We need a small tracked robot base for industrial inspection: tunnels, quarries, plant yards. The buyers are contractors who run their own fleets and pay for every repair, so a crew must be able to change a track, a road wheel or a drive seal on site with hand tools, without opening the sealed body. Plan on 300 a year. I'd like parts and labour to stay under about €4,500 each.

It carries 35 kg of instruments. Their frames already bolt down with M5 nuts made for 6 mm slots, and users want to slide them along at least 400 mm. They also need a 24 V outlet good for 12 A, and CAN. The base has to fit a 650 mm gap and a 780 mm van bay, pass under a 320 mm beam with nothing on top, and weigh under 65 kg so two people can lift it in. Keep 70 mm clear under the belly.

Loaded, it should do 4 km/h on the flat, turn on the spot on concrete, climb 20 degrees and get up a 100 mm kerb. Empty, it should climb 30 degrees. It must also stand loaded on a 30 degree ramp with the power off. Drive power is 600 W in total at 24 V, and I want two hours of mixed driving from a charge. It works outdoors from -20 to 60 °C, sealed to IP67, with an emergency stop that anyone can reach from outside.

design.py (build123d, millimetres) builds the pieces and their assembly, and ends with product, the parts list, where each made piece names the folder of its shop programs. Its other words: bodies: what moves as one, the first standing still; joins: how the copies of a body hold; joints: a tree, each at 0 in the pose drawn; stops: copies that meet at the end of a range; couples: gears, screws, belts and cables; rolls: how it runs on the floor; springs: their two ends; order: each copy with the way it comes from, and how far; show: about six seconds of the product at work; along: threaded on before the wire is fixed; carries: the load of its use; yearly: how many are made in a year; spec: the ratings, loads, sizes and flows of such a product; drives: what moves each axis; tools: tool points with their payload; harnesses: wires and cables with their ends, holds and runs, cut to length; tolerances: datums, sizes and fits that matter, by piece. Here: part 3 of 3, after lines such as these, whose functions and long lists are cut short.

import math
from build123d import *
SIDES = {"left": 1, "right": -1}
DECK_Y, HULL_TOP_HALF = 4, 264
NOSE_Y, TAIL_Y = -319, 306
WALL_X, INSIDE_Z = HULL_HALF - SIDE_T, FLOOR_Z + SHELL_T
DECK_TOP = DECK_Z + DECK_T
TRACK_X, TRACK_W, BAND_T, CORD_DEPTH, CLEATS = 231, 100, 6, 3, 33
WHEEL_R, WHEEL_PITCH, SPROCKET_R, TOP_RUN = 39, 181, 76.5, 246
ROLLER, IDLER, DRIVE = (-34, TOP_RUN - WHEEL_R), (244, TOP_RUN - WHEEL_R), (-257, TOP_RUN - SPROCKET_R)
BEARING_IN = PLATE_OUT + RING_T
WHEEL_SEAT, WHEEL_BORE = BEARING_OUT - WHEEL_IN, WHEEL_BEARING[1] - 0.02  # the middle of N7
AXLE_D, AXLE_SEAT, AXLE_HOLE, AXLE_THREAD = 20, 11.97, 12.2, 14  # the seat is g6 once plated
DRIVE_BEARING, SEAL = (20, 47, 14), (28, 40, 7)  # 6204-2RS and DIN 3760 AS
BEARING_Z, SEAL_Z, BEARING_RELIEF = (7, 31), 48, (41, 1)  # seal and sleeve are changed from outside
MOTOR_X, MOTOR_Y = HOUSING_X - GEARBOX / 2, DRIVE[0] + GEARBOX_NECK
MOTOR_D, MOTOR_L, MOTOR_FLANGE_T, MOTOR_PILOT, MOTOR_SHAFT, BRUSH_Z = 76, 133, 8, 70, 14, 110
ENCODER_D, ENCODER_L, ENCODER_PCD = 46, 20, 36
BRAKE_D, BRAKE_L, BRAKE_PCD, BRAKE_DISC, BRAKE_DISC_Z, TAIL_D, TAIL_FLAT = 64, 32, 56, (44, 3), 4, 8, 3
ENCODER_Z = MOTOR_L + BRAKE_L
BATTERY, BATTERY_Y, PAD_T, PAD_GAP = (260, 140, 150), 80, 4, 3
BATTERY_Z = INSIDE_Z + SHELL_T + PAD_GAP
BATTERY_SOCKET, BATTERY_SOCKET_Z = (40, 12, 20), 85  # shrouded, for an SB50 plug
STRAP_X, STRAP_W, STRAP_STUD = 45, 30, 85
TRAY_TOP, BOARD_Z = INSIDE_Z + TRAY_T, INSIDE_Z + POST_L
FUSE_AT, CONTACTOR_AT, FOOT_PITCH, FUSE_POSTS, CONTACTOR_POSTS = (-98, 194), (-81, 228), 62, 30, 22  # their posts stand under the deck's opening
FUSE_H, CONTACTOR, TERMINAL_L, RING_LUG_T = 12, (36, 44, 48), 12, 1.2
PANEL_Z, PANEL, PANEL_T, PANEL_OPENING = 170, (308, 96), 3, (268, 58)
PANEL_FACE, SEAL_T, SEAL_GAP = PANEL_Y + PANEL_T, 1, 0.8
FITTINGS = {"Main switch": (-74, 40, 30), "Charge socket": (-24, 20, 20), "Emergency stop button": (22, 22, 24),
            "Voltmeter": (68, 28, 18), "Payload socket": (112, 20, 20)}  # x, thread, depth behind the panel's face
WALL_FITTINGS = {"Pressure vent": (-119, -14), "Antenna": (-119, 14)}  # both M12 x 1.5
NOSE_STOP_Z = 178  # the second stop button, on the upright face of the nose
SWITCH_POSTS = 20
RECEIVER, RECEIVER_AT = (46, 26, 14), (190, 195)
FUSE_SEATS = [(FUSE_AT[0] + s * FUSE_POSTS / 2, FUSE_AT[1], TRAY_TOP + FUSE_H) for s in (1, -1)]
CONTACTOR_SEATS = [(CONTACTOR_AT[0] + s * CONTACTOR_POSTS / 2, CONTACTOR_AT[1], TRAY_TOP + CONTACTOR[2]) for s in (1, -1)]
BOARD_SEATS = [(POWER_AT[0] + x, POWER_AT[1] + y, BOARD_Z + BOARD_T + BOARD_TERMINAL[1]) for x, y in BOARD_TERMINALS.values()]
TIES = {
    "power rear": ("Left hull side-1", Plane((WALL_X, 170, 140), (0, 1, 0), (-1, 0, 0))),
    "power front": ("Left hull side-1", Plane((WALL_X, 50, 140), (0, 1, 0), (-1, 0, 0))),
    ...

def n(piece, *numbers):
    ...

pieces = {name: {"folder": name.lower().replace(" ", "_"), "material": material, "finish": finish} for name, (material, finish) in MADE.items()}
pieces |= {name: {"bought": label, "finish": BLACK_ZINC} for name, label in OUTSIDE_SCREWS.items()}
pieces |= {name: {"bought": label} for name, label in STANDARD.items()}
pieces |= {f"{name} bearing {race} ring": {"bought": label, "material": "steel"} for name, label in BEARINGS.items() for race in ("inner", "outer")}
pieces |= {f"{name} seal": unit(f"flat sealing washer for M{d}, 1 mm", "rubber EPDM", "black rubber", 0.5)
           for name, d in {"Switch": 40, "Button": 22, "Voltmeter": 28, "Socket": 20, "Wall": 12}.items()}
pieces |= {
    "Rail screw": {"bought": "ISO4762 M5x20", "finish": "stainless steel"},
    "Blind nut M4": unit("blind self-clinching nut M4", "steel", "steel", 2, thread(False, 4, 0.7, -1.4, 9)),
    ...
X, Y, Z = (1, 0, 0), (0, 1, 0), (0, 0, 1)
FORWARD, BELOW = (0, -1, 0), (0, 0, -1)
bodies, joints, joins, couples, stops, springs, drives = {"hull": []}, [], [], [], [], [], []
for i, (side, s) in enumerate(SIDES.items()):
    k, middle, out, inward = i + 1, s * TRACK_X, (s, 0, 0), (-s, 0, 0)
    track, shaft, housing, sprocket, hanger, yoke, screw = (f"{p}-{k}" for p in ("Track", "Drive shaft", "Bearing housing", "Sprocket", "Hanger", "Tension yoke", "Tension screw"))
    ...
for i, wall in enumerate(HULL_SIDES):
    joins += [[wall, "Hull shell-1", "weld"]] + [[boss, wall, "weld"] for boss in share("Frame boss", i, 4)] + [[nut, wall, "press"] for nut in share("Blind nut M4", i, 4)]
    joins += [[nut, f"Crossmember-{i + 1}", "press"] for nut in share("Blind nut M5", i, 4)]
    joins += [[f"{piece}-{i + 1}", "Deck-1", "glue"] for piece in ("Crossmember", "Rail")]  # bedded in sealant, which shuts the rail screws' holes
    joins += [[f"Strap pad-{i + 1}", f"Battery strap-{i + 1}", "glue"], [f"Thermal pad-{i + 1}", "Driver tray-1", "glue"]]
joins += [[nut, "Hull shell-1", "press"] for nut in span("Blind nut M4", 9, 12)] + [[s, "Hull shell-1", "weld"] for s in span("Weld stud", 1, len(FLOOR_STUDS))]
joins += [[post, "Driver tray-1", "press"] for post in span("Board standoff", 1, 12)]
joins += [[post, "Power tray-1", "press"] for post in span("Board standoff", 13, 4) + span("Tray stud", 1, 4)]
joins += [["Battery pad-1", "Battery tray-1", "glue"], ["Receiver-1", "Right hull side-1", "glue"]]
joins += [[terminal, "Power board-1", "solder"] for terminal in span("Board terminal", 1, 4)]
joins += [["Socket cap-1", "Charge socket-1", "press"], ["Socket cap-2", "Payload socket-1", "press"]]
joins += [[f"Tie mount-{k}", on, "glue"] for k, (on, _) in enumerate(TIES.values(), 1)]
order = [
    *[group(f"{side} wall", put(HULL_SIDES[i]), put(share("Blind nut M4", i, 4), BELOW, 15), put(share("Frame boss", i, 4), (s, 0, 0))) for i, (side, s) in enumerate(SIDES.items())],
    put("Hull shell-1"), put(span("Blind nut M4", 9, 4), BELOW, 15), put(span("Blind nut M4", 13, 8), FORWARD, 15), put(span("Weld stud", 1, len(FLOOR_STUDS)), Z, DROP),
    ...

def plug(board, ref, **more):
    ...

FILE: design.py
def end(on, by, at, out, row, **more):
    return {"on": on, "by": by, "at": list(at), "out": list(out), "row": list(row), **more}


def panel_lead(name, rise=0):
    x, _, depth = FITTINGS[name]
    return end(f"{name}-1", "lead", (x, PANEL_FACE + SEAL_GAP - depth, PANEL_Z + rise), FORWARD, X, pitch=5)


def tied(prefix, bundle):
    return {name: {"tie": f"Tie mount-{k}", "at": list(plane.origin + plane.z_dir * (5 + bundle / 2)), "along": list(plane.x_dir)}
            for k, (name, (_, plane)) in enumerate(TIES.items(), 1) if name.startswith(prefix)}


def lead(name, after, first, second, way, wires, cover=None, holds=None):
    """A harness with two ends, wired pin for pin; wires are (net, size and colour, amps)."""
    run = {"via": ["a", *way, "b"]} | ({"cover": cover} if cover else {})
    return {"name": name, "after": after, "ends": {"a": first, "b": second}, "holds": holds or {}, "runs": [run],
            "wires": [[net, f"a.{pin}", f"b.{pin}", wire, amps] for pin, (net, wire, amps) in enumerate(wires, 1)]}


def supply(net, size, amps):
    return [("GND", f"{size} black", amps), (net, f"{size} red", amps)]


POWER, CONTROLLER = "Power board-1", "Controller board-1"
TRAY_BENCH, PANEL_BENCH, EMPTY_BAY, BATTERY_IN = "Tray nut-13", "Switch nut-1", f"Tie mount-{len(TIES)}", "Tray nut-12"
RIGHTWARD, MAIN_WIRE, MAIN_AMPS, MOTOR_WIRE, MOTOR_AMPS = (-1, 0, 0), "AWG8 silicone", 47, "AWG12 silicone", 15
pack = end("Battery-1", "SB50", (0, BATTERY_Y + BATTERY[1] / 2 + BATTERY_SOCKET[1], BATTERY_Z + BATTERY_SOCKET_Z), Y, X, after=BATTERY_IN)
fuse_in, fuse_out = [end("Main fuse-1", "ring M5", at, out, Z, after=EMPTY_BAY) for at, out in zip(FUSE_SEATS, (X, RIGHTWARD))]
switch_in, switch_out = [end("Main switch-1", "ring M6", Vector(panel_lead("Main switch")["at"]) + (s * SWITCH_POSTS / 2, 0, 0), (s, 0, 0), FORWARD) for s in (-1, 1)]
contact_in, contact_out = [end("Contactor-1", "ring M6", at, out, Z) for at, out in zip(CONTACTOR_SEATS, (X, Y))]
minus, plus, feed, drive_rail = [end(f"Board terminal-{k}", "ring M5", at, RIGHTWARD, Z) for k, at in enumerate(BOARD_SEATS, 1)]
coil = end("Contactor-1", "lead", (CONTACTOR_AT[0] + CONTACTOR[1] / 2, CONTACTOR_AT[1] - 12, TRAY_TOP + 38), X, Z, pitch=3)
radio_port, aerial_port = [end("Receiver-1", by, (RECEIVER[2] / 2 - WALL_X, RECEIVER_AT[0] + s * RECEIVER[0] / 2, RECEIVER_AT[1]), (0, s, 0), Z) for s, by in ((-1, "JST XH 3"), (1, "SMA"))]
nose_lead = end("Emergency stop button-2", "lead", (0, NOSE_Y - SEAL_GAP + FITTINGS["Emergency stop button"][2], NOSE_STOP_Z), Y, X, pitch=4)
harnesses = [
    {"name": "Drive supply", "after": EMPTY_BAY, "holds": tied("power", 11),
     "ends": {"left out": plug(POWER, "J3"), "right out": plug(POWER, "J4", keyed="fused alike, so either way round"),
              "left in": plug("Driver board-1", "J1"), "right in": plug("Driver board-2", "J1")},
     "runs": [["left out", 105, "power rear"], ["right out", 95, "power rear"], {"via": ["power rear", 123, "power front", 115, [140, -2, 118], "power floor"], "cover": "braid"},
              ["power floor", 110, [STRAP_X, -14, 130], "left in"],  # both keep clear of the strap nuts
              ["power floor", 110, [STRAP_X, -20, 96], "power middle", 90, [-30, -16, 125], "right in"]],
     "wires": [[net, f"{side} out.{pin}", f"{side} in.{pin}", wire, amps] for side in SIDES for pin, (net, wire, amps) in enumerate(supply(f"V{side[0].upper()}>VM", MOTOR_WIRE, MOTOR_AMPS), 1)]},
    {"name": "Signal trunk", "after": EMPTY_BAY, "holds": tied("signal", 6.5),
     "ends": {"power": plug(POWER, "J9"), "radio": radio_port, "control": plug(CONTROLLER, "J1"),
              "stop": plug(POWER, "J6"), "rear stop": panel_lead("Emergency stop button") | {"pitch": 4}, "nose stop": nose_lead},
     "runs": [["radio", 75, "signal rear"], ["stop", 150, "signal tail"], ["rear stop", 95, "signal tail"], ["signal gearbox", 145, "nose stop"],
              {"via": ["power", 140, "signal start", 149, "signal tail", 146, "signal corner", 100, "signal side", 116, "signal rear",
                       131, "signal middle", 141, "signal front", 115, "signal gearbox", 150, "control"], "cover": "braid"}],
     "wires": [[net, start, f"control.{pin}", f"AWG24 {colour}", amps] for net, start, pin, colour, amps in (
         ("VSAFE", "nose stop.4", 1, "brown", 0.9), ("GND", "power.2", 2, "black", 1.4), ("+5V", "power.3", 3, "red", 0.5), ("BAT_SENSE", "power.4", 4, "orange", 0.01),
         ("DRIVE_SENSE", "power.5", 5, "violet", 0.01), ("ARM", "power.8", 8, "green", 0.01), ("BAY_TEMP", "power.9", 9, "grey", 0.01), ("CHARGE_SENSE", "power.10", 10, "pink", 0.01),
         ("+5V", "radio.1", 11, "red", 0.1), ("SBUS", "radio.2", 12, "white", 0.01), ("GND", "radio.3", 13, "black", 0.1))]
     + [["VLOGIC", "stop.1", "rear stop.1", "AWG22 red", 0.2], ["STOP", "rear stop.2", "nose stop.1", "AWG22 yellow", 0.2], ["COIL", "nose stop.2", "stop.2", "AWG22 yellow", 0.2],
        ["VLOGIC", "stop.3", "rear stop.3", "AWG22 red", 0.9], ["VSAFE", "rear stop.4", "stop.4", "AWG22 brown", 0.9], ["VSAFE", "power.1", "nose stop.3", "AWG24 brown", 0.9]],
     "cables": [{"kind": "2x0.22 twisted pair cable", "d": 3, "from": "power", "to": "control", "cores": [["CANH", "6", "6", "yellow", 0.05], ["CANL", "7", "7", "blue", 0.05]]}]},
    lead("Payload CAN", EMPTY_BAY, panel_lead("Payload socket", 4), plug(POWER, "J10"), [105], [("CANH", "AWG24 yellow", 0.05), ("CANL", "AWG24 blue", 0.05)], "twisted"),
    {"name": "Aerial lead", "after": EMPTY_BAY, "runs": [["receiver", 100, "antenna"]], "cables": [{"kind": "coax RG178", "d": 1.8, "from": "receiver", "to": "antenna", "amps": 0.01}],
     "ends": {"receiver": aerial_port, "antenna": end("Antenna-1", "lead", (WALL_FITTINGS["Antenna"][0], PANEL_FACE + SEAL_GAP - 12, PANEL_Z + WALL_FITTINGS["Antenna"][1]), FORWARD, X)}},
    lead("Contactor coil", TRAY_BENCH, coil, plug(POWER, "J7"), [105], [("COIL", "AWG22 red", 0.2), ("COIL_LOW", "AWG22 black", 0.2)]),
    lead("Voltmeter lead", EMPTY_BAY, panel_lead("Voltmeter"), plug(POWER, "J8"), [100], [("VLOGIC", "AWG24 red", 0.02), ("GND", "AWG24 black", 0.02)]),
    lead("Payload supply", EMPTY_BAY, panel_lead("Payload socket", -3), plug(POWER, "J5"), [140], supply("PAYLOAD", "AWG16 silicone", 15)),
    lead("Charge lead", EMPTY_BAY, panel_lead("Charge socket"), plug(POWER, "J13", keyed="the other gender from the payload plug"), [145], supply("CHARGE", "AWG16 silicone", 10)),
    lead("Contactor feed", TRAY_BENCH, feed, contact_in, [66], [("VBAT", f"{MAIN_WIRE} red", 2 * MOTOR_AMPS)]),
    lead("Contactor return", TRAY_BENCH, contact_out, drive_rail, [105], [("VM", f"{MAIN_WIRE} orange", 2 * MOTOR_AMPS)]),
    lead("Switch lead", PANEL_BENCH, fuse_out, switch_in, [150], [("FUSED", f"{MAIN_WIRE} red", MAIN_AMPS)]),
    lead("Main supply", PANEL_BENCH, switch_out, plus | {"after": EMPTY_BAY}, [125], [("VBAT", f"{MAIN_WIRE} red", MAIN_AMPS)]),
    {"name": "Battery lead", "after": EMPTY_BAY, "ends": {"pack": pack, "fuse": fuse_in, "minus": minus}, "runs": [["pack", 135, "fuse"], ["pack", 125, "minus"]],
     "wires": [["CELLS", "pack.1", "fuse.1", f"{MAIN_WIRE} red", MAIN_AMPS], ["GND", "pack.2", "minus.1", f"{MAIN_WIRE} black", MAIN_AMPS]]},
]
for k, (side, s) in enumerate(SIDES.items(), 1):
    driver, port = f"Driver board-{k}", side[0].upper()
    brushes = end(f"Motor stator-{k}", "lead", (s * (MOTOR_X - MOTOR_D / 2), MOTOR_Y + BRUSH_Z, DRIVE[1]), (-s, 0, 0), Y, pitch=6)
    encoder = end(f"Encoder-{k}", "JST XH 4", (s * MOTOR_X, MOTOR_Y + ENCODER_Z + ENCODER_L / 2, DRIVE[1] + ENCODER_D / 2 + 4), Z, X)
    taped = {"can": {"by": "tape", "on": f"Motor stator-{k}", "at": [s * MOTOR_X, MOTOR_Y + MOTOR_L / 2, DRIVE[1] + MOTOR_D / 2 + 1.3], "along": list(Y)}}
    brake = end(f"Brake-{k}", "lead", (s * (MOTOR_X - BRAKE_D / 2), MOTOR_Y + MOTOR_L + BRAKE_L / 2, DRIVE[1]), (-s, 0, 0), Y, pitch=2)
    thermistor = end(f"Motor stator-{k}", "lead", (s * (MOTOR_X - MOTOR_D / 2), MOTOR_Y + MOTOR_L - 8, DRIVE[1]), (-s, 0, 0), Y, pitch=2)
    controls = zip(("PWM_A", "PWM_B", "ENABLE", "CURRENT", "TEMP", "BRAKE", "MOTOR_TEMP"), ("white", "grey", "yellow", "green", "blue", "orange", "violet"))
    harnesses += [
        lead(f"Motor leads, {side}", EMPTY_BAY, brushes, plug(driver, "J2", keyed="the other gender from the supply plug"), [90], [("MA", f"{MOTOR_WIRE} red", MOTOR_AMPS), ("MB", f"{MOTOR_WIRE} blue", MOTOR_AMPS)]),
        {"name": f"Brake lead, {side}", "after": EMPTY_BAY, "ends": {"driver": plug(driver, "J4"), "brake": brake, "motor": thermistor}, "runs": [["driver", 105, "brake"], ["driver", 105, "motor"]],
         "wires": [["VSAFE", "driver.1", "brake.1", "AWG24 brown", 0.4], ["BRAKE_LOW", "driver.2", "brake.2", "AWG24 orange", 0.4],
                   ["MOTOR_TEMP", "driver.3", "motor.1", "AWG24 violet", 0.01], ["GND", "driver.4", "motor.2", "AWG24 black", 0.01]]},
        lead(f"Control lead, {side}", EMPTY_BAY, plug(CONTROLLER, f"J{k + 1}"), plug(driver, "J3", keyed="pin for pin, so either way round"), [55],
             [("VSAFE", "AWG24 brown", 0.45), ("GND", "AWG24 black", 0.45)] + [(f"{port}_{net}>{net}", f"AWG26 {colour}", 0.01) for net, colour in controls]),
        lead(f"Encoder lead, {side}", EMPTY_BAY, encoder, plug(CONTROLLER, f"J{k + 3}"), [125, "can", 98, f"{side} encoder", 140],
             [("+5V", "AWG26 red", 0.03), ("GND", "AWG26 black", 0.03), (f"{port}_A", "AWG26 white", 0.01), (f"{port}_B", "AWG26 green", 0.01)], "twisted", tied(side, 2.5) | taped),
    ]


def drive_to(turns, rock, seconds):
    """Both sprockets turn so far, and the rockers follow the ground."""
    pose = {f"{side} sprocket": 360 * turns for side in SIDES} | {f"{side} rocker": s * rock for side, s in SIDES.items()}
    return {"move": pose | {"roll": round(turns * math.tau * (SPROCKET_R + CORD_DEPTH))}, "seconds": seconds}


PAYLOAD_KG = 35
product = {
    "name": "Tracked robot base, skid-steer unmanned ground vehicle",
    "yearly": 300,
    "pieces": pieces, "bodies": bodies, "joins": joins, "joints": joints, "couples": couples, "stops": stops, "springs": springs, "drives": drives, "order": order, "harnesses": harnesses,
    "rolls": {"along": list(FORWARD), "wheels": []},
    "tools": [{"on": "Deck-1", "at": [0, DECK_Y, DECK_TOP], "payload_kg": PAYLOAD_KG}],
    "carries": [{"on": n("Rail", 1, 2), "newtons": round(PAYLOAD_KG * 9.81)}],
    "show": [drive_to(1, 3, 2), drive_to(-0.5, -3, 2.5), drive_to(0, 0, 1.5)],
    "tolerances": {
        "Wheel": {"features": [{"at": [WHEEL_BORE / 2, 0, WHEEL_SEAT - 5], "size": "js7"}]},
        "Bearing housing": {"features": [{"at": [DRIVE_BEARING[1] / 2, 0, BEARING_Z[1]], "size": "H7"}]},
        "Axle": {"features": [{"at": [AXLE_SEAT / 2, 0, s * (BEARING_IN + 5)], "size": "js7"} for s in (-1, 1)]},
        "Idler axle": {"features": [{"at": [AXLE_SEAT / 2, 0, BEARING_IN + 5], "size": "js7"}]}},
    "spec": {"size": [690, 570, 281], "grams": 55400, "volts": 24, "watts": 600, "ip": 67, "celsius": [-20, 60], "use": "vehicle, outdoor"},
}
